**Six-axis industrial robot arm for machine loading**

**Who and why**
- Small and medium factories that load lathes, presses and pallets by hand and cannot fill the shifts.
- They need a floor-standing arm that lifts, swings, turns over and sets down parts. It is no collaborative robot; it works behind a fence.

**Performance**
- Payload 10 kg, its centre up to 100 mm ahead of the tool face and 80 mm off its axis
- Reach 1500 mm, from the vertical axis to the wrist centre
- Repeatability ±0.05 mm
- Speed at least 130°/s at base, shoulder and elbow, 200°/s at wrist roll and bend, 320°/s at the tool
- Travel at least: base ±150°; shoulder 120° forward and 65° back from upright; elbow 65° up and down from level; wrist roll ±320°, bend ±100°, tool ±400°
- Mass 150 kg without cabinet

**Must fit**
- Tool face to ISO 9409-1-50-7-M6
- Our floor plate: eight M12 anchors at (±182, ±139) and (±139, ±182) mm from the axis, two 10 mm dowels at (160, 160) and (−160, −160)
- Our cabinet: drives for 220 V servo motors, 24 V brake outputs, two cables with heavy-duty plugs, sizes 24B and 6B
- Base, with sockets, within 240 mm of the axis in front and at the sides, 380 mm behind

**Use and safety**
- Indoors, 5 to 45 °C, dust and stray coolant
- Holds its load when power fails, and knows its position afterwards
- Base, shoulder and elbow stop mechanically if the control fails
- No motor cable outside to snag; fixing points for the buyer's own tool lines
- Cables replaceable without opening a greased gearbox

**Business**
- 300 a year
- Middle-priced; buyers compare quotes, so cost matters
- We machine, paint and assemble. Suppliers nearby offer castings, forgings, extrusions, mouldings, sheet metal, gears and electronics.

## Design

## What the load asks of each joint

I start with link masses, drives included, as estimates: upper arm 20 kg, elbow 19, forearm 9, wrist 3.8. With the arm straight out, J2 holds 9.81 × (20×0.31 + 19×0.65 + 9×1.1 + 3.8×1.36 + 10×1.56) ≈ 480 N m. J3 holds about 170 N m. The payload's centre lies at most 253 mm from the wrist centre (240 ahead, 80 aside). With the wrist's own weight, J4 and J5 hold about 27 N m. J6 holds 10×9.81×0.08 = 8 N m.

| Axis | Needed, N m | Rated / peak, N m | Motor | Ratio | Speed | Brake at joint, N m |
|---|---|---|---|---|---|---|
| J1 | only to accelerate | 490 / 1225 | 2 kW | 120.9 | 148°/s | 1450 |
| J2 | 480 | 600 / 1500 | 2 kW | 121 | 148°/s | 1452 |
| J3 | 170 | 205 / 600 | 750 W | 107.7 | 150°/s | 345 |
| J4 | 27 | 39 / 98 | 400 W | 81 | 222°/s | 121 |
| J5 | 27 | 34 / 74 | 200 W | 80 | 222°/s | 120 |
| J6 | 8 | 11 / 33 | 100 W | 50 | 360°/s | 16 |

At these speeds the motors turn at 2690 to 3000 rpm.

## Getting 1500 mm from the links

**1. Proportions.** The shoulder stands 185 mm ahead of J1 and 520 mm above the floor. The upper arm is 618 mm long. The forearm's line runs 170 mm above J3 and 676 mm out, which is √(170² + 676²) = 697 mm. The sum is 1500 mm.

**2. The elbow drive stays at the elbow.** A parallel rod from the shoulder would take 7 kg of motor and reducer off the elbow. That relieves J2 by 7×9.81×0.618 = 42 N m, 9% of its need, and costs a second link with its bearings. I leave it out.

**3. The upper arm hangs on one side.** An arm that straddles the shoulder needs a second bearing and a second cheek. J2's reducer has bearings for 2000 N m, against at most 1225 N m sideways from J1's drive, or 1450 from its brake. One side is enough, and the forearm returns to the middle plane.

**4. The wrist motors sit in the wrist.** Together they weigh 1.8 kg and cost J2 about 1.8×9.81×1.25 = 22 N m. Nested shafts from the elbow would save about half of that, but add bevel gears with play close to the tool.

## Reducers with little play, and a way through for cables

**5. Cycloidal units at J1 to J3, strain wave units at J4 to J6.** A planetary gearbox with 3 arcmin of play moves the wrist 0.00087 × 1500 = 1.3 mm. Output bearings are built into the units. J1's carries 1764 N m, against J2's peak of 1500 plus 62×9.81×0.185 = 112 from the shoulder's offset. The push of a hard-accelerating arm at the shoulder, about 240 mm higher, can add some 300 N m, so the controller must limit J2 to 1764 − 112 − 300 ≈ 1350 N m; the model still allows 1500. It cannot limit J2's brake: an emergency stop at speed can bring 1452 + 112 + 300 = 1864 N m, 6% over, so the reducer's maker must be asked whether J1's bearings stand such stops. J4's unit is chosen for its 580 N m bearing; I estimate 420 N m at J3's peak.

**6. J1's motor stands beside the axis.** A coaxial motor would block the cables. A 21-tooth pinion on a 78-tooth gear of module 2 sets the motor 99 mm forward and frees a 44 mm bore.

**7. J4 and J5 have belts.** J4's belt (21:34) leaves the forearm axis hollow. J5's (28:28) lays the motor across the root of the wrist fork.

**8. Cables twist or bend, never rub on gears.**
- J1 and J4: loose greased wires twist over free lengths of 320 and 484 mm.
- J2 and J3: a bracket lifts the bundle through a curved slot in the arm's hub; it then bends freely across the axis.
- J5: a 412 mm length lies in a coil of 1¼ turns round the axis.

## Iron in the turret, aluminium in the other castings

**9. Base in A356, turret in ductile iron, 6 mm walls.** They do not load J2, and iron is stiffer than aluminium and cheap. The price is mass: with a base of iron, 34.6 kg, the arm would weigh 171 kg, 21 over its limit. In A356, aged to T6, the base weighs 13 kg, and aluminium for its three flat lids saves another 2.4 kg. J2's stop, with 2.2 kN m, loads the drum's wall with 2,200,000 / (π × 182² × 6) = 3.5 MPa, and the foot with about 6 × 2400 × 44 / (60 × 19²) = 29 MPa at an anchor that the arm points to. At J2's peak the drum's bending moves the wrist by about 0.07 mm, against 0.03 mm in iron, and springs back. The manual asks for a washer under each anchor's head: at 42 kN the bare head would press the aluminium with about 420 MPa, the washer with 140.

**10. Links beyond the shoulder in A356, aged to T6.** The upper arm's casting weighs about 12 kg; with the same walls in iron it would be about 32 kg, and J2 would hold 60 N m more. Its beam is 56 mm thick with 8 mm walls; at the shoulder the one nearer the turret grows to 14 mm between two ribs. I estimate 60 MPa at J2's peak.

**11. Sand casting for the links.** At 300 a year a die for each cannot be spread over enough parts, and weldments of these shapes need many pieces and jigs. Sand asks for draft of 1° or more, rounded roots and, on most machined faces, 3 mm of stock. Only seats, faces, recesses and holes are machined.

## Stopping a runaway arm

**12. J1 bends a pin.** Stretched out, the arm has about 75 kg m²: ½ × 75 × 2.58² = 250 J. I size for 300 J. A lug on the turret meets a soft 20 mm steel pin in a rubber sleeve at about 170°, beyond the ±165° of travel. The pin bends and is renewed. It stands 60 mm deep in the base and presses the A356 there with at most 17,000 / (20 × 60) + 6 × 17,000 × 79 / (20 × 60²) = 126 MPa; a 48 mm seat would see 179, above the 165 at which the metal yields. The rib that braces the seat takes half the load on each side and sees about 8500 / (10 × 54) + 6 × 8500 × 47 / (10 × 54²) = 98 MPa. At an estimated 17 kN × 0.2 m = 3.4 kN m, most of the blow also passes through J2's bearings, above their 2000 N m. The bearings from J3 to J6 take smaller shares but are weaker, so all five must be checked after a crash. Before release their makers must say whether they carry the arm through it; if not, the stop needs a softer, longer stroke.

**13. J2 and J3 crush buffers.** A lug on the arm's neck swings between two polyurethane blocks, sized for 300 J and 80 J. They are renewed through the hub's cap. J2's push back with an estimated 27 kN × 0.083 m = 2.2 kN m, above the 1764 N m of J1's bearings, which must then be checked too. If their maker doesn't allow that load, the buffers must be made softer and longer. J4 to J6 have software limits only.

## Making

- Sand cast, then machined: base, drive plate, turret, upper arm, elbow housing, forearm tube, wrist fork, tilting body, larger covers.
- Turned: pinion (also hobbed and hardened), sleeves, J4 hub, trunnion, tool flange, J1 stop pin, J4 reducer pulley, J6 motor ring, stop blocks, seam liners.
- Milled from polyurethane plate: buffers.
- Laser-cut, some bent: flat lids, brackets, motor plates, pressure rings, wrist bearing retainer.
- Cut from sheet: nitrile and foam gaskets.
- Etched and placed: encoder board.
- Bought: motors with brakes and battery-backed absolute encoders, reducers, belts, small pulleys, bearings, seals, sockets, lifting eyes.

## Assembly and service

1. Stand the base on an open stand. Build reducer, motor and pinion onto the drive plate and lower it in.
2. Bed the J1 liner in sealant on the drive plate and slip its V-ring on. Add the turret, J1 cable sleeve and grease pipes.
3. Fit J2's reducer, stop block and buffers from one side, the motor from the other. Hang on the upper arm.
4. Build the elbow aside, lead on and tension J4's belt through its hatch, then bolt the elbow on.
5. Draw the arm's harness in through the open hubs. Renewing it parts no joint.
6. Bolt on hub and forearm tube. Draw the wrist's harness through as the wrist goes on; to renew it, the wrist is unbolted from the tube.
7. Fit the base's harness, board, cells and sockets, fill grease, close the covers.
8. Set each zero with a 6 mm pin laid in two notches.

## Check against the brief

- Payload: met for holding, by the table; motion under load to be tested.
- Reach: met, 1500 mm.
- Repeatability: to be tested.
- Speeds: met by ratio, 148, 148, 150, 222, 222 and 360°/s.
- Travel: met axis by axis: ±165°; 135° and 75°; 78° and 76.5°; ±360°; ±115°; ±450°. The controller must keep the wrist off the base.
- Mass: not shown: 146.6 kg of pieces and an estimated 3 kg of cables and grease make 149.6 kg, only 0.4 under the limit. Castings can come out heavier, so the first arm must be weighed. If it is over, the turret must change to A356 too, and its floor and walls must then be worked out anew.
- Tool face: met, with seven M6 and a 6 mm pin hole on a 50 mm circle.
- Floor plate: met for the anchors, not for the dowels. Both holes are round, with at most 0.015 mm of play, but each may lie 0.05 mm off its place. One must become a slot.
- Cabinet: met in voltages and socket sizes, 24B and 6B; the plugs' contact layout must be asked of the buyer.
- Base space: met, 215 mm in front and at the sides, 343 mm behind.
- Temperature, dust and coolant: to be tested. Covers have gaskets and J1 to J3 have lip seals. Without one, J1's 2 mm seam would let coolant run onto the drive plate and past its edge to the motor. At an estimated 0.1 N per mm of lip and a friction of 0.5, J1's drags with 2π × 180 × 0.1 × 0.5 × 0.18 = 10 N m, 2% of the joint's rated 490. J4 to J6 have no lip seals at their seams, so the makers must say whether their units keep coolant out. The motors' heat in closed castings at 45 °C must be worked out.
- Holding without power: met by brake torque. J4 and J5 hold through their belts, so a broken belt releases them. The manual must say when to change the belts, and that wrist and load are propped before anyone reaches under them.
- Position kept: met while the cells last; two cells, changed one at a time. Their life must be worked out from the encoders' backup current.
- Mechanical stops: fitted; the bearings' overload stays open, impacts to be tested.
- No motor cable outside: met, all run inside the arm. Fixing points: met, with threads on turret, upper arm and elbow.
- Cable replacement: met, the harnesses pass the gearboxes through sleeves or beside them.
- Volume: the processes suit 300 a year. Cost: not costed; suppliers' quotes are needed before release.

Weakest spots: the J5 coil changes its bend with a few millimetres of length and needs a flex test, and the first castings must be cut open to prove them sound.

design.py (build123d, millimetres) builds the pieces and their assembly, and ends with product, the parts list, where each made piece names the folder of its shop programs. Its other words: bodies: what moves as one, the first standing still; joins: how the copies of a body hold; joints: a tree, each at 0 in the pose drawn; flexible: thin and springy; couples: gears, screws, belts and cables; order: each copy with the way it comes from, and how far; show: about six seconds of the product at work; stands: false if it is held, hung or bolted down; mounted: what a wall, door or bench holds; yearly: how many are made in a year; spec: the ratings, loads, sizes and flows of such a product; drives: what moves each axis; tools: tool points with their payload; unit: two parts of one bought reducer or screw; harnesses: wires and cables with their ends, holds and runs, cut to length; tolerances: datums, sizes and fits that matter, by piece. Part 1 of 5:

FILE: design.py
"""Six-axis industrial robot arm: 1500 mm reach, 10 kg payload. In the base's frame, FLOOR, the arm points to -x and the motor covers to -y."""

import math
from dataclasses import dataclass
from functools import cache

from build123d import *


CUT, KEEP = Mode.SUBTRACT, Mode.INTERSECT


def polar(radius, angle, centre=(0, 0)):
    return centre[0] + radius * math.cos(math.radians(angle)), centre[1] + radius * math.sin(math.radians(angle))


def ring(pcd, count, start=0, centre=(0, 0)):
    return [polar(pcd / 2, start + 360 * k / count, centre) for k in range(count)]


def corners(a, b, centre=(0, 0)):
    return [(centre[0] + i * a, centre[1] + j * b) for i, j in ((1, 1), (-1, 1), (-1, -1), (1, -1))]


def point(axis, level, spot=(0, 0)):
    """A spot is (y, z) across X, (x, z) across Y and (x, y) across Z; its level is measured along that axis."""
    return Vector({"X": (level, *spot), "Y": (spot[0], level, spot[1]), "Z": (*spot, level)}[axis[-1]])


def frame(origin, z, x):
    return Location(Plane(origin, x_dir=x, z_dir=z))


def where(place, spot):
    return (place * Pos(spot)).position


def heading(place, way):
    return where(place, way) - place.position


# ---- Axes and pose
J2_AT = (-185, 520)  # shoulder axis: x, z
UPPER_ARM, ELBOW_RISE, FOREARM, WRIST = 618, 170, 676, 140
LEAN, TILT = 31, 60  # upper arm back from upright, flange down from level
J1_RANGE, J4_RANGE, J5_RANGE, J6_RANGE = 165, 360, 115, 450
J2_BACK, J2_FORWARD, J3_DOWN, J3_UP = 75, 135, 76.5, 78
J2_TRAVEL = (LEAN - J2_BACK, LEAN + J2_FORWARD)
J3_TRAVEL = (LEAN - J3_DOWN, LEAN + J3_UP)
J3_AT, J4_AT = (0, UPPER_ARM), (0, ELBOW_RISE)  # in the upper arm; in the elbow housing

WORLD, FLOOR = Location(), Rot(0, 0, 90)
PIVOT = FLOOR * Pos(point("Y", 0, J2_AT))
ARM = PIVOT * Rot(0, LEAN, 0)
ELBOW = Pos(where(ARM, (0, 0, UPPER_ARM))) * FLOOR
FORK = ELBOW * Pos(-FOREARM, 0, ELBOW_RISE)
HAND = FORK * Rot(0, -TILT, 0)
ALONG_Y, ALONG_X = frame((0, 0, 0), (0, 1, 0), (1, 0, 0)), frame((0, 0, 0), (1, 0, 0), (0, 1, 0))
J2, J3, J5 = PIVOT * ALONG_Y, ELBOW * ALONG_Y, FORK * ALONG_Y  # z is the joint's axis
J4 = ELBOW * Pos(0, 0, ELBOW_RISE) * ALONG_X
J6 = HAND * frame((0, 0, 0), (-1, 0, 0), (0, 1, 0))

# ---- Shop practice
DRAFT, WIDE_STOCK = 1, 5.5  # sand castings; stock at the parting of wide, drafted faces
BLEND, EDGE = 6, 3  # radii at the roots and on the edges of the castings
STOCK, LEAD_IN, PLAY = 3, 0.5, 0.04  # machining stock; chamfer of seats; clearance off a spigot's diameter
TIGHT, SLIDING = 0.02, 0.02  # thin ball bearings: interference of the outer ring, clearance of the inner
PIN_TIGHT, SLEEVE_TIGHT, SEAL_TIGHT = 0.01, 0.07, 0.2  # interference of m6 dowels, the J4 sleeve and shaft seals
PITCH = {3: 0.5, 4: 0.7, 5: 0.8, 6: 1, 8: 1.25, 10: 1.5, 12: 1.75}  # ISO 261
CLEARANCE = {3: 3.4, 4: 4.5, 5: 5.5, 6: 6.6, 8: 9, 10: 11, 12: 13.5}  # ISO 273
COUNTERBORE = {3: 6, 4: 8, 5: 10, 8: 15}  # DIN 974
CAP_HEAD = {3: (5.5, 2.5), 4: (7, 3), 5: (8.5, 4), 6: (10, 5), 8: (13, 6), 10: (16, 8), 12: (18, 10)}  # ISO 4762: diameter, key
BUTTON_HEAD = {3: (5.7, 1.65, 2), 4: (7.6, 2.2, 2.5), 5: (9.5, 2.75, 3)}  # ISO 7380: diameter, height, key
SHOULDER_SCREW, SHOULDER_HEAD = (6, 30, 9.5), (10, 4.5, 3)  # ISO 7379 with M5: diameter and length of the shoulder, length of the thread; diameter, height, key
PLUG_COLLAR, PLUG_SEAT = (14, 3, 5), 16  # DIN 908 M10 x 1: diameter, height, key; its spot face
DRILL_POINT, KEY_PLAY = 140, 0.3
THIN, SHEET, PLATE = 2, 3, 5
FOAM, FOAM_BED, GASKET_WIDTH, GASKET_PLAY = 3, 2, 6, 0.5  # gaskets and pad: free, squeezed
RUBBER, RUBBER_BED = 1, 0.8  # gaskets of the covers: free, squeezed
COVER_WALL = 4
CORD, GROOVE_WIDTH, GROOVE_DEPTH = 2, 2.7, 1.5  # O-rings
RING_LEAD, RING_LEAD_ANGLE = 2, 30  # lead-in of a bore that an O-ring slides into
BONDED_SEAL, BONDED_THICK = {3: (3.6, 7.5), 5: (5.7, 9), 6: (6.7, 10)}, 1  # under the input gears' screws
SPRING_WASHER, TERMINAL = (5.1, 9.2, 1.2), 1  # DIN 127 M5 on the ring terminal of each earth point
PLAIN_WASHER = {4: (4.3, 9, 0.8), 5: (5.3, 10, 1)}  # ISO 7089, across the slots of the motor plates
ZERO_PIN, ZERO_DEPTH = 6, 10  # with an axis at zero, a gauge pin lies in two notches, one each side of its seam
GROMMET_HOLE, GROMMET_GROOVE, GROMMET_LIP = 24, 6.5, 1.5


@dataclass(frozen=True)
class Motor:
    watts: int
    torque: float
    brake: float
    grams: int
    side: int
    length: int
    flange: int
    pilot: tuple  # diameter, height
    pcd: int
    screw: int
    shaft: tuple  # diameter, length
    key: tuple  # DIN 6885: width, height above the shaft, length
    end_screw: int
    encoder: int  # length of its cap
    plug: str
    sockets: tuple  # mouths of the power and the encoder socket
    out: tuple = (1, 0, 0)


# ---- Servo motors with brake and absolute encoder
MOTOR_130 = Motor(2000, 6.4, 12, 8200, 130, 174, 12, (110, 6), 145, 8, (22, 50), (6, 2.5, 24), 6, 36, "Mega-Fit 2x3", ((80, 14, -118), (80, -14, -118)))
MOTOR_80 = Motor(750, 2.4, 3.2, 3000, 80, 140, 8, (70, 3), 90, 6, (19, 35), (6, 2.5, 20), 5, 24, "Micro-Fit 2x3", ((47, 11, -102), (47, -11, -102)))
MOTOR_60 = Motor(400, 1.27, 1.5, 1600, 60, 120, 7, (50, 3), 70, 5, (14, 30), (5, 2, 20), 5, 22, "Micro-Fit 2x3", ((0, 10, -126), (0, -10, -126)), (0, 0, -1))
MOTOR_60_SHORT = Motor(200, 0.64, 1.5, 1200, 60, 100, 7, (50, 3), 70, 5, (11, 25), (4, 1.5, 17), 4, 22, "Micro-Fit 2x3", ((37, 9, -66), (37, -9, -66)))
MOTOR_40 = Motor(100, 0.32, 0.32, 620, 40, 100, 5, (30, 2.5), 46, 4, (8, 25), (3, 1.2, 14), 3, 8, "Micro-Fit 2x3", ((24, 0, -72), (24, 0, -83)))
SOCKETS = {"Mega-Fit 2x3": (20.4, 13.4, 13), "Micro-Fit 2x3": (10.3, 7.3, 6.3), "JST GH 7": (10.4, 4.6, 3.3)}  # length, width, depth
ENCODER_PLUG = "JST GH 7"


@dataclass(frozen=True)
class Cycloidal:
    name: str
    grams: tuple  # case, output, input gear
    back: int  # levels along the joint's axis
    seat: int
    flange: int
    front: int
    face: int
    outside: int  # diameters
    pilot: int
    output: int
    recess: int
    input: int
    face_ring: int  # O-ring inside the output's bolt circle
    ratio: float


# ---- Cycloidal reducers
RV1 = Cycloidal("hollow cycloidal reducer RV-50C size, 32.54 to 1, 490 N m, with centre gear, angular contact bearings 1764 N m", (5600, 7600, 1400), 242, 260, 282, 300, 308, 222, 182, 150, 54, 66, 96, 32.54)
RV2 = Cycloidal("cycloidal reducer RV-60N size, 121 to 1, 600 N m, with input gear, angular contact bearings 2000 N m", (3700, 4900, 300), 14, 32, 54, 76, 84, 180, 151, 130, 56, 35, 62, 121)
RV3 = Cycloidal("cycloidal reducer RV-25N size, 107.66 to 1, 245 N m, with input gear, angular contact bearings 784 N m", (1600, 2200, 200), 26, 40, 60, 80, 88, 133, 113, 94, 40, 30, 44, 107.66)
J4_RATIO, J5_RATIO, J6_RATIO = 50, 80, 50  # strain wave reducers
RECESS, SPIGOT = 5, 4  # depth of a centring recess, length of its spigot

# ---- Base
FOOT, FOOT_TOP, FOOT_CORNER = 430, 20, 55
ANCHORS, ANCHOR_HOLE, ANCHOR_SPOT, ANCHOR_SEAT = corners(182, 139) + corners(139, 182), 14, 26, 19
FOOT_RELIEF, RELIEF_SLOPE = (140, 4), 30  # width, depth; angle of its flanks
FOOT_PINS, FOOT_PIN = corners(160, 160)[::2], (10, 12)  # blind holes underneath for the dowels of the floor plate: diameter, depth
DRUM, DRUM_TOP, IRON_WALL = 370, 264, 6  # the aluminium base has walls as thick as the iron turret's
BOX_END, BOX_HALF, BOX_LOW, BOX_HIGH = 299, 112, 19, 255
BOX_MID, BOX_BLEND = (BOX_LOW + BOX_HIGH) / 2, 60
BOX_WINDOW, WINDOW_CORNER, BOX_RIM, LID_HALF = (85, 91), 7, 13, (106, 112)
BOX_ARCH = (82, 50)  # opening in the drum's wall between drum and box: half side, corner
PANEL_AT, PANEL_WINDOW, PANEL_HALF = (232, BOX_MID), (34, 50), (50, 66)  # battery panel
PANEL_FACE = BOX_HALF + 7
BOTTOM_OPENING, BOTTOM_RECESS, BOTTOM_SEAT = 330, 362, 7
MOTOR_HATCH = (68, 68)  # widens the opening, so that the J1 motor drops out
DECK, DECK_PLAY, DECK_SEAT, DECK_PCD, DECK_BOSS = 354, 0.3, 246, 326, 26
DECK_ANGLES = [side * angle for side in (1, -1) for angle in (30, 70, 110, 150)]
STOP_AT, STOP_PIN, STOP_SLEEVE = (203, 0), 20, (19.5, 32)  # J1 stop: a ductile pin that bends 31 degrees, under 13 to 17 kN, to take 300 J and is then renewed, in a rubber sleeve
STOP_FOOT, STOP_ROOT, STOP_SEAT, STOP_TOP = 170, 230, 259, 294
STOP_WELL, STOP_SWAY, STOP_BOSS, STOP_RIB = 24, 18, 44, (10, 205)  # the well in which it bends; thickness and lower edge of the rib across the box
EARTH_POINTS, EARTH_FACE, EARTH_SPOT = [(-10, 58), (64, 58)], 280, 20  # for the power socket and for the screens
POWER_AT, SIGNAL_AT, BOARD_AT = (-33, BOX_MID), (36, 205), (36, 112)  # y, z on the connector lid
POWER_SPAN, SIGNAL_SPAN, CONNECTOR_ROWS = 130, 70, 32  # screw spacing of heavy-duty housings 24B and 6B
CONNECTOR_WIDTH, CONNECTOR_FLANGE, CONNECTOR_HEIGHT, INSERT_BACK, MODULE_PITCH = 43, 5, 28, 12, 15
BOARD, BOARD_HOLES, BOARD_THICK, BOARD_POST = (90, 80), corners(40, 35), 1.6, 10
CELL = (26, 50)  # ER26500
CELL_CLAMP_WIDTH, CELL_CLAMP_SCREW, CELL_CLAMP_END, CELL_TAB = 30, 39, 46, 14
CELL_ROOM = (CELL[0] + 0.5, CELL[1] / 2 + 1, CELL[0] + FOAM_BED)  # half width, half length, height

# ---- J1 drive
MODULE, PINION_TEETH, CENTRE_TEETH, BACKLASH = 2, 21, 78, 0.08
J1_MOTOR_AT, J1_MOTOR_FACE = (-MODULE * (PINION_TEETH + CENTRE_TEETH) / 2, 0), 186
DECK_LAND, DECK_POCKET = 344, (236, 210)  # inner edge of its seat; inner edge and floor of the pocket over the motor
GEAR_WELL, GEAR_FLOOR, PINION_POCKET, PINION_WALL, PINION_ROOF = 170, 208, 52, 7, 249
PINION_SPAN, CENTRE_GEAR_SPAN = (217, 240), (217, 237)
PINION_NECK, PINION_RELIEF, PINION_KEYED = 36, 29, (210, 231)  # run-out of the hob; of the broach, above and below the keyed length
GEAR_BEARING, GEAR_POST = (65, 85, 10), 70
SLEEVE, SLEEVE_BORE, SLEEVE_FOOT, SLEEVE_FLANGE = 50, 44, 186, (80, 4)
SLEEVE_LEAD, SEAL_LAND = 3, 20  # from the sleeve's foot: taper, and hardened length
INLET_AT, INLET_CHANNEL, INLET_RISE = (41, 0), (8, 2), 21  # fresh J1 grease enters at the top; width, depth; height of its pipe over the floor
DRAIN_AT, DRAIN_FACE, DRAIN_WALL = (0, 214), 94.5, 14  # and drives the old out at the bottom
PIPE, PIPE_BORE, PIPE_LENGTH, PIPE_HEXAGON = 13, 6, 110, 14
J1_SEAL, PINION_SEAL, J2_SEAL, J3_SEAL = (50, 72, 8), (48, 62, 7), (35, 52, 7), (30, 47, 7)  # DIN 3760
PINION_FOOT, PINION_WEB = J1_MOTOR_FACE + MOTOR_130.pilot[1] + 1, J1_MOTOR_FACE + MOTOR_130.shaft[1]  # the web seats on the end of the motor's shaft
J1_BRACKET_X, J1_BRACKET_FOOT, J1_BRACKET_HALF, J1_CLIP_Z = 30, 34, 25, 112

# ---- Turret
DISC_LOW, DISC_TOP = 266, 314
TURRET_FLOOR, TURRET_BOSS, TURRET_PILOT = 322, 150, 303
BODY_HALF, BODY_REAR, BODY_FRONT = 102, 139, -110  # half width, centre of the round back, front
CHIN = [(165, 300), (250, 372)]  # underside of the overhang
SLOPE, SLOPE_HEIGHT = 22, 521
SLOPED = Pos(0, 0, SLOPE_HEIGHT) * Rot(0, SLOPE, 0)
ROOF = FLOOR * SLOPED
ROOF_LID, ROOF_LID_HALF, ROOF_LID_HEIGHT = (-82, 253), 98, 14
ROOF_WINDOW, ROOF_WINDOW_HALF, ROOF_RIM = (-70, 232), 80, 14
WEB_ROWS = [(311, -131, -163), (350, -141, -168), (385, -167, -186), (412, -204, -212), (440, -240, -244)]  # z, x at the sides, x in the middle
WEB_NEAR, WEB_FAR, WEB_BACK = -97, 119, -50
LUG_REACH, LUG_HALF, LUG_TOP = 208, 19, 292
LUG_BACKING = (-166, 273)  # the skirt is solid in front of this x and above this z
EYE_AT, EYE_SEAT, EYE_POST = (-27, -147), 422, 27
# Lifting: a three-leg sling on the three eyes, which stand round the centre of mass with the upper arm 50 to 60 degrees back and the forearm level.
FAR_EYE_SIDE = 128  # behind the breast, between the body and the upper arm, so that each ring turns freely as it is screwed in and clears the arm at any angle
FAR_EYES, FAR_EYE_SEAT, EYE_SPOT = [(EYE_AT[0], FAR_EYE_SIDE), (90, FAR_EYE_SIDE)], 395, 28
FAR_EYE_SPOTS = [(x + side * EYE_POST / 3, y) for x, y in FAR_EYES for side in (0, -1, 1)]
PAD_AT, PAD_HALF, PAD_FACE = (75, 350), (38, 27), -112
SHOULDER, SHOULDER_ROOM = 212, 197
BARREL_FACE, HUB_FACE = 121, 122  # the two sides of the seams at J2 and J3
SHOULDER_SEAM, SHOULDER_BREAK, SHOULDER_END = -104, -155, -197
SHOULDER_COVER, SHOULDER_FACE = 208, 152
LOBE_AT, LOBE_ANGLE = (62, -117), 142  # centre of the lobe's tip from J2; direction of its front flank
SHOULDER_SLOTS, SLOT = [polar(96, a) for a in (62, 180, 250)] + [(96, -60)], 18
J2_MOTOR_FACE, J2_MOTOR_TURN, J2_WALL = -12, -62, 4
GREASE_WAY, GREASE_TILT = 35, 56.25  # depth, and angle from upright, midway between two case screws
LINER_SPAN, LINER_WALL, LINER_PLAY = (116, 129), 2, 0.2  # plastic rings that line the seams of J2 and J3 and carry the V-rings
V_RING = (6.5, 8)  # type L, on the liners: height, fitted width
J1_LINER, J1_LINER_WALL, J1_LINER_TOP = 347, 1.5, 270  # a metal ring on the drive plate, round its screw heads, carries J1's V-ring
J1_LEDGE, J1_LIP_FACE = (351, 280), DRUM_TOP + V_RING[1]  # ledge inside the turret's skirt: inner edge, top; the face on which the lip runs
ZERO_ANGLE, ZERO_PAD = -15, (16, 5)  # pads for the notches of J2 and J3: width, height over the hub
TIE_BAR = 8  # cast bars that the harness is tied to
TURRET_BAR = (-74, 384)
J2_WINDOW = (-96, -52, 72, 113)  # cable window: angles, levels

# ---- Upper arm: x to the rear, z toward the elbow
BEAM_NEAR, BEAM_FAR, BEAM_EDGE = 155, 211, 9
BEAM_WALL = 8
BEAM_MID = (BEAM_NEAR + BEAM_FAR) / 2
BEAM_FRONT, BEAM_REAR = [(-101, 32), (-43, 340), (-86, 596)], [(104, -16), (133, 280), (88, 636)]
SHOULDER_HUB, SHOULDER_HUB_END, ELBOW_HUB, ELBOW_HUB_END = 214, 221, 184, 200
SHOULDER_NECK, ELBOW_NECK, NECK_WALL, NECK_TOP = 122, 96, 8, BEAM_NEAR + BEAM_WALL
NECK_SEAT, NECK_FLOOR = 61, 16  # from the joint's face: seats of the pressure ring and of the vent plug
HUB_WALL, HUB_LIP = 10, 7  # the lip round the open end carries the cap
HUB_WEB, HUB_FILLET = (124, 132), 12  # a web on the beam's side carries the arm from neck to hub: its underside, inside the liner and over it
WEB_MARGIN = 31  # degrees from the harness to the web at each end of the travel, which leaves it free with a buffer crushed
HUB_PAD, HUB_PAD_INSET = 4, 6  # seats the cap
PRESSURE_RING = 1  # lap of the steel ring beyond the heads of the output screws
HUB_BRACKET_HALF, HUB_BRACKET_SIDE, HUB_BRACKET_FOOT, HUB_BRACKET_TOP = 10, 7, 23, 74  # from the harness, where it rises from the stop block
HUB_TIE, HUB_TIE_NOTCH, HUB_BRACKET_SCREWS = 24, (2, 3), [(-4.5, 17), (4.5, 17)]
HUB_CLIP_AT, HUB_TAB_HALF, HUB_TAB_END = (-33, -2.5, 57), 7, -24
ARM_HOLES, ARM_HOLE = [(46, 195), (50, 432)], 65
ARM_BOSS_AT, ARM_BOSS, ARM_BOSS_END = (-14, 400), 26, 232
ARM_CLIP_SCREWS, ARM_CLIP_FACE, ARM_CLIP_SPOT = [(x - 20, z) for x, z in ARM_HOLES], 192, 22
ARM_EARTH_AT = (46, 177)
ARM_SEATS = [*ARM_CLIP_SCREWS, ARM_EARTH_AT]
BULKHEADS, BULKHEAD = (143, 487), 6  # shut the hubs off from the open middle of the beam
ARM_DRAIN, DRAIN_HOLE = (-45, 151), 6
ROOT_RIBS, ROOT_RAMP, ROOT_WALL = (-32, 50), (52, 108), 14  # between the shoulder hub and its bulkhead, two ribs tie the beam's walls together, and the near wall is thicker

# ---- Elbow housing: from J3
ELBOW_BARREL, ELBOW_ROOM = 180, 165
ELBOW_SEAM, ELBOW_END, ELBOW_COVER, ELBOW_FACE = -98, -153, 176, 152
ELBOW_SLOTS, ELBOW_SLOT = ring(161, 4), 14
CASE_HALF, CASE_HIGH, CASE_CHAMFER, CASE_REAR, LIGHT_WALL = 75, 75, 16, 106, 6
NOSE, NOSE_FACE, NOSE_ROOT, NOSE_BLEND = 150, -161, -138, -112
NECK_HALF, NECK = 42, [(-113, 104), (-89, 2), (0, -20), (88, -5), (CASE_REAR + STOCK + 1, 68), (CASE_REAR + STOCK + 1, 104)]
TOP_BARS, TOP_BAR = (-76, 57), (22, 76, 258)  # x; width, length, top
DUCT, DUCT_SIDE = (20, 92, 20, 188), 118  # cable duct: x and z limits; y
DUCT_BAR = [(24.5, 84, 131), (102, 57, 147)]
HATCH_AT, HATCH_HALF, HATCH_WINDOW, HATCH_FACE = (-67, 166), (42, 48), (30, 36), 78  # opens on the J4 belt
EARTH_EAR_AT, EARTH_EAR = 53, 14  # an ear on each side of the rear window
J3_MOTOR_FACE, J3_MOTOR_TURN, J3_WALL = 2, 30, 21
NOSE_BORE, J4_SEAT, J4_WALL, J4_BACK_FACE, REAR_WALL = 143, -123, -108, 130, 8
REAR_WINDOW, REAR_COVER, REAR_COVER_DEPTH = (51, 34, -88), (66, 41, -99), 20  # half side, half width and end of the tongue

# ---- J4 drive: levels are x from J3
J4_UNIT = "strain wave reducer, hollow unit 32, 50 to 1, 76 N m, bore 36, crossed roller bearing 580 N m"  # sized by its bearing, which carries forearm, wrist and payload
J4_FLANGE, J4_BODY, J4_BEARING, J4_OUTPUT, J4_INPUT, J4_SHAFT, J4_BORE = (142, 12), 90, 122, 100, 46, 45, 36
J4_OUTPUT_THREAD, J4_INPUT_THREAD = 11, 6  # depths
J4_FACE, J4_BACK, J4_END = J4_SEAT - 32, J4_SEAT + 27.5, J4_SEAT + 33.5
J4_HUB, J4_HUB_BACK, J4_HUB_BORE = 138, J4_FACE + 3, 30
J4_SLEEVE, J4_SLEEVE_BORE, J4_SLEEVE_END = 27, 23, -73
J4_POST, J4_POSTS, J4_PLATE_HALF, J4_CABLE_HOLE = 40, corners(42, 39), 49, 36
BELT_SLOT, J4_MOTOR_FLOOR = 2, 80  # travel of the motor plates; the J3 wall is flattened to this height under the J4 motor
J4_PLATE = J4_WALL + J4_POST
J4_BELT_LEVEL, J4_PULLEY_END, J4_PULLEY_RIM, J4_PULLEY_BORE = J4_END + 5, J4_END + 12, 59, 33
J4_TONGUE, J4_TONGUE_HALF, J4_TONGUE_LOW, J4_TIE = 89, 14, 6.5, 14

# ---- Forearm tube: levels are x from J3
TUBE, TUBE_FLANGE, TUBE_ROOT, ROOT_FLANGE, FORK_FLANGE, FORK_BACK = 100, 10, -162, 146, 124, 222
TUBE_END = FORK_BACK - FOREARM
TUBE_BORE, TUBE_SEAT, TUBE_SPIGOT, TUBE_MOUTH = 88, 86, 80, 68

# ---- Wrist: from the wrist centre
WRIST_BARREL, CHEEK_HIGH, CHEEK_END, CHEEK_FACE = 116, 50, 205, 68
GAP_HALF, GAP_END, FLARE_START = 39.5, 85, 125
WRIST_COVER_RIM, WRIST_COVER_HEIGHT = 7, 20
KEYHOLE_FOOT, KEYHOLE_TOP = (43, 32, 168), (34, 23, 147)  # radius, half width, length
WRIST_COVER_SCREWS = [(-50, 0), (100, 42), (193, 42), (193, -42), (100, -42)]
FORK_ROOM, FORK_LEDGE, FORK_BAR = (92, 198, 44), -46, [(211, side * 40, -10) for side in (-1, 1)]
J5_UNIT = "strain wave reducer, unit 20 with input shaft, 80 to 1, 34 N m, crossed roller bearing 91 N m"
J5_FLANGE, J5_BODY, J5_OUTPUT, J5_SHAFT, J5_KEY = (90, 7), 70, 54, 10, (3, 1.2, 10)
J5_FACE, J5_SEAT, J5_BACK, J5_END = -33, -52, -69, -81
J5_MOTOR_FACE, J5_BELT_LEVEL, J5_PLATE_SCREWS = -56, -76, corners(13, 38, (4, 0))
BEARING, BEARING_SEAT, BEARING_SHOULDER, COIL_ROOM = (65, 85, 10), 43, 79, 92  # in the far cheek; the trunnion slides in it
BEARING_TIGHT, BEARING_END = 0.04, BEARING_SEAT + BEARING[2]  # interference of its outer ring, which the aluminium keeps when warm
RETAINER_BORE, RETAINER_EAR, RETAINER_SEAT = 80, 8, BEARING_END - 0.1  # the outer ring stands proud of the seat, so that the retainer clamps it
TRUNNION_SEAT, TRUNNION_END, TRUNNION_BORE, HAND_OPENING = 35, BEARING_END + THIN + 1.5, 42, 49  # its end carries the cable clip clear of the retainer
J5_NOTCH, J5_NOTCH_END = polar(WRIST_BARREL / 2, -70), 31
WRIST_CLIP_SCREW, WRIST_EARTH_AT, WRIST_CLIP_FACE, WRIST_CLIP_SPOT = (114, -30), (114, 30), 58, 20
HAND_CLIP_ANGLE, HAND_CLIP_RADIUS, HAND_CLIP_TURN = -60, 26, 15  # its screw in the end of the trunnion; it stands outside the screw, turned toward the bore
HAND_HALF, HAND_BACK, HAND_CORNER = 38, 59, (25, 53)
HAND_NOSE = [(37, 20), (37.5, 61), (43, 80)]  # radius, distance
HAND_WALL, HAND_LEDGE, HAND_WINDOW, HAND_CAP = -25, 27, (15, 34), (23, 48)
J6_RING, J6_RING_SEAT, J6_SEAT, J6_CASE, J6_CASE_END = 88, 88, 100, 79, 114
J6_UNIT = "strain wave reducer, unit 17, 50 to 1, 16 N m, crossed roller bearing 64 N m"
J6_MOTOR_FACE, J6_SPIGOT, J6_PILOT, J6_BACK, J6_BODY, J6_OUTPUT, J6_FACE = 78, 62, 48, 94, 63, 38, 124
J6_SEAL, J6_SEAL_SEAT = (15, 35, 7), 86  # DIN 3760, on the wave generator's hub; the unit is greased for life
J6_FINGER, J6_NOTCH = (9, 122), (38, 0)  # on the ring's far side, it carries the zero notch past the reducer to the flange: half its angle, its end
TOOL_FLANGE, TOOL_SKIRT = 72, 115
TOOL_RIM, TOOL_RECESS, TOOL_PCD, TOOL_PIN = (63, 6), (31.5, 6), 50, (6, 7)  # ISO 9409-1-50-7-M6
TOOL_PIN_AT = polar(TOOL_PCD / 2, -90)


@dataclass(frozen=True)
class Belt:
    """An HTD belt from the reducer's pulley at the origin to the motor's on +x."""

    pitch: int
    teeth: int
    driven: int  # teeth of the pulleys
    driver: int
    back: float  # outside the pitch line
    land: float  # inside it
    groove: tuple  # width, depth
    width: int = 9

    def radius(self, teeth):
        return teeth * self.pitch / (2 * math.pi)

    @property
    def centres(self):
        straight = (self.teeth - (self.driven + self.driver) / 2) * self.pitch
        return (straight + math.sqrt(straight**2 - 8 * self.radius(self.driven - self.driver) ** 2)) / 4

    @property
    def slant(self):
        return math.asin(self.radius(self.driven - self.driver) / self.centres)

    def first_groove(self, on_motor):
        past = (0.5 - self.centres * math.cos(self.slant) / self.pitch) % 1 / self.driver if on_motor else -0.5 / self.driven
        return 90 - math.degrees(self.slant) - 360 * past


@dataclass(frozen=True)
class ArmEnd:
    """J2 or J3: a hub of the upper arm, and the barrel that it turns on. A lug on the hub's neck swings between the two buffers of a block, whose ring sits on the reducer's case."""

    name: str
    unit: Cycloidal
    centre: tuple  # in the upper arm
    hub: int
    end: int
    neck: int
    room: int  # bore of the barrel
    swing: tuple  # of the arm on the barrel, each way from zero
    block: float  # direction of the stop block from the axis
    screws: int  # case screws that pass through its deck; the others hold its ring
    gap: int  # half the angle between its two horns, where the harness passes
    skew: int  # angle of the harness from the middle of the gap
    deck: int  # levels: of the deck, on which the buffers lie
    saddle: int  # between the horns

    @property
    def liner(self):
        return self.hub - 2 * HUB_WALL - 2 * STOP_GAP

    @property
    def liner_seat(self):
        return self.room + STOCK

    @property
    def rebate(self):
        return self.liner + 2 * V_RING[0] + 2

    @property
    def radii(self):
        return max(self.neck, self.unit.output) / 2 + 2 * STOP_GAP, self.room / 2 - STOP_GAP

    @property
    def post(self):
        """Half the angle over both horns."""
        return (self.screws - 3) * CASE_PITCH / 2 - 5.5

    @property
    def foot(self):
        """Half the angle of the deck."""
        return (self.screws + 1) * CASE_PITCH / 2 - 6.5

    @property
    def peg(self):
        """Radius and angle of a buffer's screw, midway between two case screws."""
        return sum(self.radii) / 2, (self.screws - 2) * CASE_PITCH / 2

    @property
    def opening(self):
        return self.hub - 2 * HUB_WALL - 2 * HUB_LIP

    @property
    def cap(self):
        return self.hub - 2 * HUB_PAD_INSET - 2

    @property
    def tip(self):
        """Radius of lug and web inside the liner."""
        return self.liner / 2 - LINER_WALL - STOP_GAP

    @property
    def riser(self):
        """Radius at which the harness enters the hub."""
        return self.tip - HUB_BRACKET_HALF - 2 * STOP_GAP

    @property
    def sweep(self):
        """Ends of the curved slot in the hub through which it passes."""
        return self.block - self.skew - self.swing[1] - WEB_MARGIN, self.block - self.skew + self.swing[0] + WEB_MARGIN

    @property
    def lug(self):
        first, last = self.block + self.post + BUFFER_ANGLE, self.block + 360 - self.post - BUFFER_ANGLE
        return first + OVERRUN + self.swing[0], last - OVERRUN - self.swing[1]

    def notch(self, centre=(0, 0)):
        return polar(self.hub / 2 + ZERO_PAD[1], ZERO_ANGLE, centre)


# ---- Stops of J2 and J3. A buffer of 64 Shore D polyurethane takes 300 J at J2, crushed by a third, and 80 J at J3. It is then renewed through the hub's cap.
CASE_PITCH, BUFFER_ANGLE, OVERRUN, HORN_TOP, STOP_GAP = 22.5, 46, 2, 114, 2
STOP_RING, BUFFER_SLOT, BUFFER_REBATE = 10, 6.5, 5  # thickness of the ring; a buffer slides on its screw, and has room to swell under the liner
J2_END = ArmEnd("J2", RV2, (0, 0), SHOULDER_HUB, SHOULDER_HUB_END, SHOULDER_NECK, SHOULDER_ROOM, (J2_BACK, J2_FORWARD), -3 * CASE_PITCH, 5, 8, 0, 86, 94)
J3_END = ArmEnd("J3", RV3, J3_AT, ELBOW_HUB, ELBOW_HUB_END, ELBOW_NECK, ELBOW_ROOM, (J3_DOWN, J3_UP), 3 * CASE_PITCH, 6, 17, 7, 88, 90)
ARM_ENDS = J2_END, J3_END

# ---- Belts and cable clips
J4_BELT, J5_BELT = Belt(5, 50, 34, 21, 1.17, 0.57, (3.4, 2.2)), Belt(3, 113, 28, 28, 0.8, 0.38, (2, 1.28))
PULLEY_FACE, PULLEY_FLANGE, PULLEY_HUB = 10.4, 1.2, 6
CLIP_WIDTH, CLIP_WALL, CLIP_LEGS = 12, 2.3, 1.8  # P-clips
J1_BUNDLE, ARM_BUNDLE, WRIST_BUNDLE = 15, 13, 6
CLIP_REACH = {J1_BUNDLE: 14.5, ARM_BUNDLE: 14, WRIST_BUNDLE: 11.5}  # from the bundle to the screw

# ---- Where the smaller pieces sit
J1_MOTOR = FLOOR * Pos(*J1_MOTOR_AT, J1_MOTOR_FACE) * Rot(0, 0, -90)
J2_MOTOR = J2 * Pos(0, 0, J2_MOTOR_FACE) * Rot(0, 0, -J2_MOTOR_TURN)
J3_MOTOR = J3 * Pos(0, 0, J3_MOTOR_FACE) * Rot(0, 0, -J3_MOTOR_TURN)
J4_DRIVE = J4 * frame((0, 0, J4_BELT_LEVEL), (0, 0, -1), (0, -1, 0))
J5_DRIVE = J5 * frame((0, 0, J5_BELT_LEVEL), (0, 0, -1), (1, 0, 0))
J4_DRIVER, J5_DRIVER = J4_DRIVE * Pos(J4_BELT.centres, 0, 0), J5_DRIVE * Pos(J5_BELT.centres, 0, 0)
J4_MOTOR = J4_DRIVER * Pos(0, 0, J4_BELT_LEVEL - J4_PLATE - PLATE)
J5_MOTOR = J5_DRIVER * Pos(0, 0, J5_BELT_LEVEL - J5_MOTOR_FACE)
J6_MOTOR = J6 * Pos(0, 0, J6_MOTOR_FACE)
J4_MOUNT = J4 * Pos(0, 0, J4_PLATE)
LID = FLOOR * Pos(BOX_END, 0, 0) * ALONG_X
BOARD_PLACE = LID * frame((*BOARD_AT, -BOARD_POST), (0, 0, -1), (-1, 0, 0))
PANEL = FLOOR * frame(point("Y", PANEL_FACE, PANEL_AT), (0, 1, 0), (-1, 0, 0))
CELL_CLAMP = PANEL * Rot(0, 180, 90)
POWER_PLACE, SIGNAL_PLACE = LID * Pos(*POWER_AT, PLATE) * Rot(0, 0, 90), LID * Pos(*SIGNAL_AT, PLATE)
STOP_PLACES = {end: place * Rot(0, 0, -end.block) for end, place in zip(ARM_ENDS, (J2, J3))}
J1_BRACKET = FLOOR * Pos(J1_BRACKET_X, 0, J1_MOTOR_FACE)
SHOULDER_LID = FLOOR * frame(point("Y", SHOULDER_SEAM, J2_AT), (0, -1, 0), (1, 0, 0))
ELBOW_LID = ELBOW * frame((0, ELBOW_SEAM, 0), (0, -1, 0), (1, 0, 0))
REAR_LID = J4 * Pos(0, 0, CASE_REAR)
WRIST_LIDS = [FORK * frame((0, side * CHEEK_FACE, 0), (0, side, 0), (1, 0, 0)) for side in (-1, 1)]
HAND_LID = HAND * Pos(HAND_BACK, 0, 0) * ALONG_X
HATCH = ELBOW * Pos(point("Y", HATCH_FACE, HATCH_AT)) * ALONG_Y
TRUNNION = HAND * ALONG_Y
SHOULDER_CAP = ARM * Pos(0, SHOULDER_HUB_END + HUB_PAD, 0) * ALONG_Y
ELBOW_CAP = ARM * Pos(0, ELBOW_HUB_END + HUB_PAD, UPPER_ARM) * ALONG_Y
J1_CLIP = FLOOR * frame((J1_BRACKET_X, 0, J1_CLIP_Z), (-1, 0, 0), (0, 1, 0))
ARM_CLIPS = [ARM * frame((x - CLIP_REACH[ARM_BUNDLE], ARM_CLIP_FACE, z), (0, -1, 0), (1, 0, 0)) for x, z in ARM_CLIP_SCREWS]
WRIST_CLIP = FORK * frame(point("Y", WRIST_CLIP_FACE, WRIST_CLIP_SCREW), (0, 1, 0), (0, 0, -1)) * Pos(-CLIP_REACH[WRIST_BUNDLE], 0, 0)
HAND_CLIP = TRUNNION * Rot(0, 0, HAND_CLIP_ANGLE) * Pos(HAND_CLIP_RADIUS, 0, TRUNNION_END) * Rot(0, 0, 180 + HAND_CLIP_TURN) * Pos(-CLIP_REACH[WRIST_BUNDLE], 0, 0)
HUB_BRACKETS = {end: place * Rot(0, 0, end.skew) * Pos(end.riser, 0, HORN_TOP) for end, place in STOP_PLACES.items()}
HUB_CLIPS = {end: place * Pos(HUB_CLIP_AT) * Rot(0, 0, -90) for end, place in HUB_BRACKETS.items()}
ARM_GROMMET_SPOTS = [(x - CLIP_REACH[ARM_BUNDLE], BEAM_MID) for x, _ in ARM_CLIP_SCREWS]
ARM_GROMMETS = [ARM * Pos(*spot, z) for spot, z in zip(ARM_GROMMET_SPOTS, BULKHEADS)]
INLET_PIPE_AT = (INLET_AT[0], TURRET_FLOOR + INLET_RISE)
PIPE_GROMMETS = [FLOOR * Pos(point("Y", middle, spot)) * ALONG_Y for middle, spot in (((DRUM - GROMMET_GROOVE) / 2, DRAIN_AT), (BODY_HALF - IRON_WALL / 2, INLET_PIPE_AT))]


@dataclass
class Screws:
    """A pattern of screws. The threads start at a level of the frame's axis; its sign says on which side the heads are, a grip away."""

    name: str
    d: int
    length: float
    grip: float
    place: Location
    axis: str
    level: float
    spots: list
    kind: str = "ISO4762"

    @property
    def pitch(self):
        return 1 if self.kind in ("DIN908", "pipe") else PITCH[self.d]

    @property
    def thread(self):
        return math.ceil(self.length - self.grip + 1.5 * self.pitch)

    @property
    def drilled(self):
        return self.thread + 2 * self.pitch

    @property
    def counterbore(self):
        return COUNTERBORE[self.d]

    @property
    def out(self):
        return heading(self.place, point(self.axis, 1 if self.axis[0] == "+" else -1))

    @property
    def names(self):
        return [f"{self.name}-{k + 1}" for k in range(len(self.spots))]

    def mouths(self, piece=FLOOR):
        return [piece.inverse() * Location(Plane(where(self.place, point(self.axis, self.level, s)), z_dir=self.out)) for s in self.spots]


def dowels(name, d, length, *pattern):
    """Pins that clock a joint. Half of each stands out of its face."""
    return Screws(name, d, length, length / 2, *pattern, "ISO8734")


def earth_screws(name, *pattern):
    return Screws(name, 5, 10, TERMINAL + SPRING_WASHER[2], *pattern)


def case_screws(end, d, pcd, short, long):
    """The screws that hold a reducer's case and its stop block: short ones through the block's ring, long ones through its deck."""
    unit = end.unit
    spots, pattern = ring(pcd, round(360 / CASE_PITCH), (1 - end.screws) * CASE_PITCH / 2), (STOP_PLACES[end], "+Z", unit.seat)
    return (Screws(f"{end.name} case screw", d, short, unit.flange + STOP_RING - unit.seat, *pattern, spots[end.screws:]),
            Screws(f"{end.name} stop screw", d, long, unit.front + STOP_GAP - unit.seat, *pattern, spots[:end.screws]))


# ---- Screws: name, thread, length, grip
BOTTOM_SCREWS = Screws("Bottom plate screw", 5, 10, THIN, FLOOR, "-Z", BOTTOM_SEAT, ring(346, 6, 30), "ISO7380")
DECK_SCREWS = Screws("Drive plate screw", 10, 30, RV1.seat - DECK_SEAT, FLOOR, "+Z", DECK_SEAT, [polar(DECK_PCD / 2, angle) for angle in DECK_ANGLES])
STOP_THREAD = Screws("Puller", 8, 12, 0, FLOOR * Pos(STOP_AT), "+Z", STOP_TOP, [(0, 0)])
LID_SCREWS = Screws("Connector lid screw", 5, 12, PLATE, FLOOR, "+X", BOX_END, corners(97, 103, (0, BOX_MID)) + [(97, BOX_MID), (0, BOX_MID + 103), (-97, BOX_MID), (0, BOX_MID - 103)], "ISO7380")
PANEL_SCREWS = Screws("Battery panel screw", 5, 12, PLATE, FLOOR, "+Y", PANEL_FACE, corners(42, 58, PANEL_AT))
CELL_SCREWS = Screws("Battery clamp screw", 4, 6, THIN, CELL_CLAMP, "+Z", 0, ring(2 * CELL_CLAMP_SCREW, 2))
EARTH_SCREW = earth_screws("Earth screw", FLOOR, "+X", EARTH_FACE, EARTH_POINTS)
POWER_SCREWS = Screws("Power socket screw", 4, 10, CONNECTOR_FLANGE, POWER_PLACE, "+Z", 0, corners(POWER_SPAN / 2, CONNECTOR_ROWS / 2))
SIGNAL_SCREWS = Screws("Signal socket screw", 4, 10, CONNECTOR_FLANGE, SIGNAL_PLACE, "+Z", 0, corners(SIGNAL_SPAN / 2, CONNECTOR_ROWS / 2))
BOARD_STUDS = Screws("Board standoff", 3, 5, 0, BOARD_PLACE, "+Z", -BOARD_POST, BOARD_HOLES)
BOARD_SCREWS = Screws("Board screw", 3, 6, BOARD_THICK, BOARD_PLACE, "+Z", 0, BOARD_HOLES)
J1_CASE_SCREWS = Screws("J1 case screw", 10, 40, RV1.flange - RV1.seat, FLOOR, "+Z", RV1.seat, ring(206, 8, 22.5))
J1_MOTOR_SCREWS = Screws("J1 motor screw", 8, 25, MOTOR_130.flange, J1_MOTOR, "-Z", 0, ring(MOTOR_130.pcd, 4, 45))
PINION_SCREW = Screws("J1 pinion screw with thread lock", 6, 16, PINION_SPAN[1] - PINION_WEB + BONDED_THICK, J1_MOTOR, "+Z", MOTOR_130.shaft[1], [(0, 0)])
DRAIN_PIPE = Screws("Drain pipe", 10, 8, 0, FLOOR, "+Y", DRAIN_FACE, [DRAIN_AT], "pipe")
J1_PLUG = Screws("J1 drain plug", 10, 8, 0, FLOOR, "+Y", DRAIN_FACE + PIPE_LENGTH, [DRAIN_AT], "DIN908")
J1_BRACKET_SCREWS = Screws("J1 bracket screw", 5, 12, SHEET, J1_BRACKET, "-Z", 0, [(22, 14), (22, -14)])
J1_CLIP_SCREW = Screws("J1 clip screw", 5, 12, CLIP_LEGS + SHEET, J1_CLIP, "+Z", -SHEET, [(CLIP_REACH[J1_BUNDLE], 0)])
TURRET_SCREWS = Screws("Turret screw", 12, 30, TURRET_FLOOR - RV1.face, FLOOR, "+Z", RV1.face, ring(118, 8, 22.5))
SLEEVE_SCREWS = Screws("J1 sleeve screw", 5, 12, SLEEVE_FLANGE[1], FLOOR, "+Z", TURRET_FLOOR, ring(67, 4, 45))
INLET_ELBOW = Screws("Grease elbow", 10, 8, 0, FLOOR, "+Z", TURRET_FLOOR, [INLET_AT], "pipe")
INLET_PIPE = Screws("Inlet pipe", 10, 8, 0, FLOOR, "+Y", PIPE, [INLET_PIPE_AT], "pipe")
J1_NIPPLE = Screws("Grease nipple", 10, 5.5, 0, FLOOR, "+Y", INLET_PIPE.level + PIPE_LENGTH, [INLET_PIPE_AT], "pipe")
TURRET_EARTH_SCREWS = earth_screws("Turret earth screw", FLOOR, "+Z", TURRET_FLOOR, ring(116, 2, -90))
ROOF_SCREWS = Screws("Turret lid screw", 5, 16, 8, ROOF, "+Z", 0, [(-50, 88), (55, 88), (160, 88), (242, 0), (160, -88), (55, -88), (-50, -88)])
EYE_THREAD = Screws("Lifting eye", 10, 17, 0, FLOOR, "+Z", EYE_SEAT, [EYE_AT])
FAR_EYE_THREADS = Screws("Lifting eye", 10, 17, 0, FLOOR, "+Z", FAR_EYE_SEAT, FAR_EYES)
PAD_THREADS = Screws("Accessory", 6, 7, 0, FLOOR, "-Y", PAD_FACE, corners(27, 16, PAD_AT))
J2_CASE_SCREWS, J2_STOP_SCREWS = case_screws(J2_END, 8, 166, 45, 60)
J2_BUFFER_SCREWS, J3_BUFFER_SCREWS = (Screws(f"{end.name} buffer screw", 5, sum(SHOULDER_SCREW[1:]), SHOULDER_SCREW[1], place, "+Z", HORN_TOP - SHOULDER_SCREW[1], [polar(end.peg[0], side * end.peg[1]) for side in (-1, 1)], "ISO7379")
                                      for end, place in STOP_PLACES.items())
J2_BRACKET_SCREWS, J3_BRACKET_SCREWS = (Screws(f"{end.name} bracket screw", 4, 10, SHEET, place, "+Z", 0, HUB_BRACKET_SCREWS) for end, place in HUB_BRACKETS.items())
J2_CLIP_SCREW, J3_CLIP_SCREW = (Screws(f"{end.name} clip screw", 5, 8, CLIP_LEGS, place, "+Z", 0, [(CLIP_REACH[ARM_BUNDLE], 0)]) for end, place in HUB_CLIPS.items())
J2_MOTOR_SCREWS = Screws("J2 motor screw", 8, 25, MOTOR_130.flange, J2_MOTOR, "-Z", 0, ring(MOTOR_130.pcd, 4, 45))
J2_GEAR_SCREW = Screws("J2 gear screw with thread lock", 6, 45, 33, J2_MOTOR, "+Z", MOTOR_130.shaft[1], [(0, 0)])
J2_PLUG = Screws("J2 grease plug", 10, 8, 0, PIVOT * Rot(0, GREASE_TILT, 0), "+Z", SHOULDER / 2 - 4, [(0, 10)], "DIN908")
SHOULDER_COVER_SCREWS = Screws("Shoulder cover screw", 6, 16, 7, SHOULDER_LID, "+Z", 0, SHOULDER_SLOTS)
J2_ARM_SCREWS = Screws("J2 output screw", 10, 80, NECK_SEAT + SHEET, ARM, "+Y", RV2.face, ring(84, 12))
J3_ARM_SCREWS = Screws("J3 output screw", 8, 80, NECK_SEAT + SHEET, ARM, "+Y", RV3.face, ring(61, 8, 0, J3_AT))
J2_VENT = Screws("J2 vent plug", 10, 8, 0, ARM, "+Y", RV2.face + NECK_FLOOR, [(0, 0)], "DIN908")
J3_VENT = Screws("J3 vent plug", 10, 8, 0, ARM, "+Y", RV3.face + NECK_FLOOR, [J3_AT], "DIN908")
SHOULDER_CAP_SCREWS = Screws("Shoulder cap screw", 4, 10, RUBBER_BED + THIN, SHOULDER_CAP, "+Z", 0, ring((J2_END.opening + J2_END.cap) / 2, 8, 22.5), "ISO7380")
ELBOW_CAP_SCREWS = Screws("Elbow cap screw", 4, 10, RUBBER_BED + THIN, ELBOW_CAP, "+Z", 0, ring((J3_END.opening + J3_END.cap) / 2, 6), "ISO7380")
ARM_CLIP_BOLTS = Screws("Arm clip screw", 5, 10, CLIP_LEGS, ARM, "-Y", ARM_CLIP_FACE, ARM_CLIP_SCREWS)
ARM_EARTH_SCREW = earth_screws("Arm earth screw", ARM, "-Y", ARM_CLIP_FACE, [ARM_EARTH_AT])
ARM_BOSS_THREAD = Screws("Accessory", 8, 12, 0, ARM, "+Y", ARM_BOSS_END, [ARM_BOSS_AT])
J3_CASE_SCREWS, J3_STOP_SCREWS = case_screws(J3_END, 5, 123, 45, 55)
J3_MOTOR_SCREWS = Screws("J3 motor screw", 6, 20, MOTOR_80.flange, J3_MOTOR, "-Z", 0, ring(MOTOR_80.pcd, 4, 45))
J3_GEAR_SCREW = Screws("J3 gear screw with thread lock", 5, 45, 37, J3_MOTOR, "+Z", MOTOR_80.shaft[1], [(0, 0)])
J3_PLUG = Screws("J3 grease plug", 10, 8, 0, J3_MOTOR, "-Z", 0, [(-48, 0)], "DIN908")
ELBOW_COVER_SCREWS = Screws("Elbow cover screw", 5, 16, 7, ELBOW_LID, "+Z", 0, ELBOW_SLOTS)
REAR_COVER_SCREWS = Screws("Rear cover screw", 5, 16, 8, REAR_LID, "+Z", 0, corners(58, 38))
HATCH_SCREWS = Screws("Belt hatch screw", 4, 10, RUBBER_BED + THIN, HATCH, "+Z", 0, corners(35, 41), "ISO7380")
ELBOW_EARTH_SCREWS = earth_screws("Elbow earth screw", ELBOW, "+X", CASE_REAR, ring(2 * EARTH_EAR_AT, 2, 0, J4_AT))
TOP_BAR_THREADS = Screws("Accessory", 6, 9, 0, ELBOW, "+Z", TOP_BAR[2], [(x, y) for x in TOP_BARS for y in (-26, 26)])
J4_CASE_SCREWS = Screws("J4 case screw", 5, 20, J4_FLANGE[1], J4, "-Z", J4_SEAT, ring(132, 12))
J4_HUB_SCREWS = Screws("J4 hub screw", 5, 20, J4_FACE - TUBE_ROOT + SPIGOT, J4, "-Z", J4_FACE, ring(68, 12))
J4_PULLEY_SCREWS = Screws("J4 pulley screw with thread lock", 3, 16, J4_PULLEY_END - J4_END, J4, "+Z", J4_END, ring(41, 6))
J4_POST_STUDS = Screws("J4 standoff", 5, 10, 0, J4, "+Z", J4_WALL, J4_POSTS)
J4_MOTOR_SCREWS = Screws("J4 motor screw", 5, 12, MOTOR_60.flange, J4_MOTOR, "-Z", 0, ring(MOTOR_60.pcd, 4, 45))
J4_BRACKET_SCREWS = Screws("J4 bracket screw", 5, 16, PLATE + THIN, J4, "+Z", J4_PLATE, J4_POSTS[:2])

J4_PLATE_SCREWS = Screws("J4 plate screw", 5, 12, PLATE + PLAIN_WASHER[5][2], J4, "+Z", J4_PLATE, J4_POSTS[2:])
TUBE_SCREWS = Screws("Tube root screw", 6, 20, TUBE_FLANGE, J4, "-Z", TUBE_ROOT, ring(120, 12, 15))
FORK_SCREWS = Screws("Fork screw", 5, 20, TUBE_FLANGE, J4, "+Z", TUBE_END, ring(113, 10, 18))
J5_CASE_SCREWS = Screws("J5 case screw", 4, 16, J5_FLANGE[1], J5, "-Z", J5_SEAT, ring(80, 12, 15))
J5_OUTPUT_SCREWS = Screws("J5 output screw", 4, 16, HAND_WALL - J5_FACE, HAND, "+Y", J5_FACE, ring(40, 8))
J5_MOTOR_SCREWS = Screws("J5 motor screw", 5, 12, MOTOR_60_SHORT.flange, J5_MOTOR, "-Z", 0, ring(MOTOR_60_SHORT.pcd, 4, 45))
J5_PLATE_BOLTS = Screws("J5 plate screw", 4, 12, PLATE + PLAIN_WASHER[4][2], J5_MOTOR, "+Z", 0, J5_PLATE_SCREWS)
TRUNNION_SCREWS = Screws("Trunnion screw", 3, 25, BEARING_END - TRUNNION_SEAT, TRUNNION, "+Z", TRUNNION_SEAT, ring(57, 6, 30))
RETAINER_SCREWS = Screws("Bearing retainer screw", 3, 8, BEARING_END + THIN - RETAINER_SEAT, J5, "+Z", RETAINER_SEAT, ring(96, 4, 45), "ISO7380")
HAND_CLIP_BOLT = Screws("Trunnion clip screw", 5, 10, CLIP_LEGS, TRUNNION, "+Z", TRUNNION_END, [polar(HAND_CLIP_RADIUS, HAND_CLIP_ANGLE)], "ISO7380")
WRIST_EARTH_SCREW = earth_screws("Fork earth screw", FORK, "+Y", WRIST_CLIP_FACE, [WRIST_EARTH_AT])
WRIST_CLIP_BOLT = Screws("Wrist clip screw", 5, 10, CLIP_LEGS, FORK, "+Y", WRIST_CLIP_FACE, [WRIST_CLIP_SCREW])
NEAR_COVER_SCREWS = Screws("Belt cover screw", 4, 10, 3, WRIST_LIDS[0], "+Z", 0, WRIST_COVER_SCREWS)
FAR_COVER_SCREWS = Screws("Cable cover screw", 4, 10, 3, WRIST_LIDS[1], "+Z", 0, WRIST_COVER_SCREWS)
HAND_CAP_SCREWS = Screws("Wrist cap screw", 3, 8, RUBBER_BED + THIN, HAND_LID, "+Z", 0, corners(17, 42), "ISO7380")
J6_RING_SCREWS = Screws("J6 ring screw", 3, 16, 8.5, J6, "+Z", J6_RING_SEAT, ring(79.5, 8, 22.5))
J6_CASE_SCREWS = Screws("J6 case screw", 3, 16, 10, J6, "+Z", J6_SEAT, ring(71, 8))
J6_MOTOR_SCREWS = Screws("J6 motor screw", 4, 12, MOTOR_40.flange, J6_MOTOR, "-Z", 0, ring(MOTOR_40.pcd, 4, 45))
J6_WAVE_SCREW = Screws("J6 generator screw with thread lock", 3, 10, 3 + BONDED_THICK, J6_MOTOR, "+Z", MOTOR_40.shaft[1], [(0, 0)])
FLANGE_SCREWS = Screws("Tool flange screw", 4, 12, 5.5, J6, "+Z", J6_FACE, ring(22, 6))
TOOL_THREADS = Screws("Tool", 6, 8, 0, J6, "+Z", WRIST, ring(TOOL_PCD, 8, -90)[1:])  # ISO 9409-1
EARTH_SCREWS = [EARTH_SCREW, TURRET_EARTH_SCREWS, ARM_EARTH_SCREW, ELBOW_EARTH_SCREWS, WRIST_EARTH_SCREW]

# ---- Dowels
DOWEL_SLOT = 0.02, 1  # width and length of a slot beyond the size of its dowel
DECK_DOWELS = dowels("Drive plate dowel", 8, 20, FLOOR, "+Z", DECK_SEAT, ring(DECK_PCD, 2, 50))
J1_DOWEL = dowels("J1 dowel", 8, 20, FLOOR, "+Z", RV1.face, [(-59, 0)])
J2_DOWEL = dowels("J2 dowel", 6, 16, ARM, "+Y", RV2.face, [polar(54, 15)])
J3_DOWEL = dowels("J3 dowel", 6, 16, ARM, "+Y", RV3.face, [polar(40, 22.5, J3_AT)])
J4_DOWEL = dowels("J4 dowel", 4, 10, J4, "-Z", J4_FACE, [polar(34, 15)])
TUBE_DOWEL = dowels("Tube root dowel", 4, 10, J4, "-Z", TUBE_ROOT, [(-60, 0)])
FORK_DOWEL = dowels("Fork dowel", 4, 10, J4, "+Z", TUBE_END, [(-56, 0)])
J5_DOWEL = dowels("J5 dowel", 4, 10, HAND, "+Y", J5_FACE, [polar(20, 22.5)])
RING_DOWEL = dowels("J6 ring dowel", 3, 10, J6, "+Z", J6_RING_SEAT, [polar(39, 191)])
J6_DOWEL = dowels("J6 dowel", 3, 10, J6, "+Z", J6_FACE, [polar(15.5, 30)])
DECK_SEATS = DECK_SCREWS.spots + DECK_DOWELS.spots

# ---- Sections of the turned pieces: radius, level, and a corner's radius (a chamfer, if negative)
J1_SLEEVE_SECTION = [
    (SLEEVE_BORE / 2, SLEEVE_FOOT, -1), (SLEEVE / 2 - 1, SLEEVE_FOOT), ((SLEEVE - PLAY) / 2, SLEEVE_FOOT + SLEEVE_LEAD), ((SLEEVE - PLAY) / 2, TURRET_FLOOR), (SLEEVE_FLANGE[0] / 2, TURRET_FLOOR),
    (SLEEVE_FLANGE[0] / 2, TURRET_FLOOR + SLEEVE_FLANGE[1], -LEAD_IN), (SLEEVE_BORE / 2, TURRET_FLOOR + SLEEVE_FLANGE[1], 3)]
J1_LINER_SECTION = [
    (J1_LINER / 2 - J1_LINER_WALL, RV1.seat), ((DECK - LINER_PLAY) / 2, RV1.seat, -LEAD_IN), ((DECK - LINER_PLAY) / 2, DRUM_TOP), (J1_LINER / 2, DRUM_TOP),
    (J1_LINER / 2, J1_LINER_TOP, -LEAD_IN), (J1_LINER / 2 - J1_LINER_WALL, J1_LINER_TOP)]
PINION_TIP, PINION_LAND = MODULE * (PINION_TEETH + 2) / 2, PINION_FOOT + PINION_SEAL[2]
PINION_SECTION = [
    (PINION_RELIEF / 2, PINION_FOOT, -LEAD_IN), (PINION_SEAL[0] / 2, PINION_FOOT, -LEAD_IN), (PINION_SEAL[0] / 2, PINION_LAND, -1), (PINION_NECK / 2, PINION_LAND, 2), (PINION_NECK / 2, PINION_SPAN[0], 2), (PINION_TIP, PINION_SPAN[0]),
    (PINION_TIP, PINION_SPAN[1], -1), (CLEARANCE[PINION_SCREW.d] / 2, PINION_SPAN[1]), (CLEARANCE[PINION_SCREW.d] / 2, PINION_WEB), (PINION_RELIEF / 2, PINION_WEB), (PINION_RELIEF / 2, PINION_KEYED[1]),
    (MOTOR_130.shaft[0] / 2, PINION_KEYED[1]), (MOTOR_130.shaft[0] / 2, PINION_KEYED[0], -LEAD_IN), (PINION_RELIEF / 2, PINION_KEYED[0])]
STOP_PIN_SECTION = [(0, STOP_FOOT), ((STOP_PIN + TIGHT) / 2, STOP_FOOT, -1), ((STOP_PIN + TIGHT) / 2, STOP_TOP, -1), (0, STOP_TOP)]
J4_HUB_SECTION = [
    (J4_HUB_BORE / 2, TUBE_ROOT - SPIGOT, -LEAD_IN), ((TUBE_SEAT - PLAY) / 2, TUBE_ROOT - SPIGOT, -LEAD_IN), ((TUBE_SEAT - PLAY) / 2, TUBE_ROOT), (J4_HUB / 2, TUBE_ROOT, -LEAD_IN), (J4_HUB / 2, J4_HUB_BACK, -LEAD_IN),
    (J4_OUTPUT / 2, J4_HUB_BACK, -LEAD_IN), (J4_OUTPUT / 2, J4_FACE), (J4_HUB_BORE / 2, J4_FACE)]
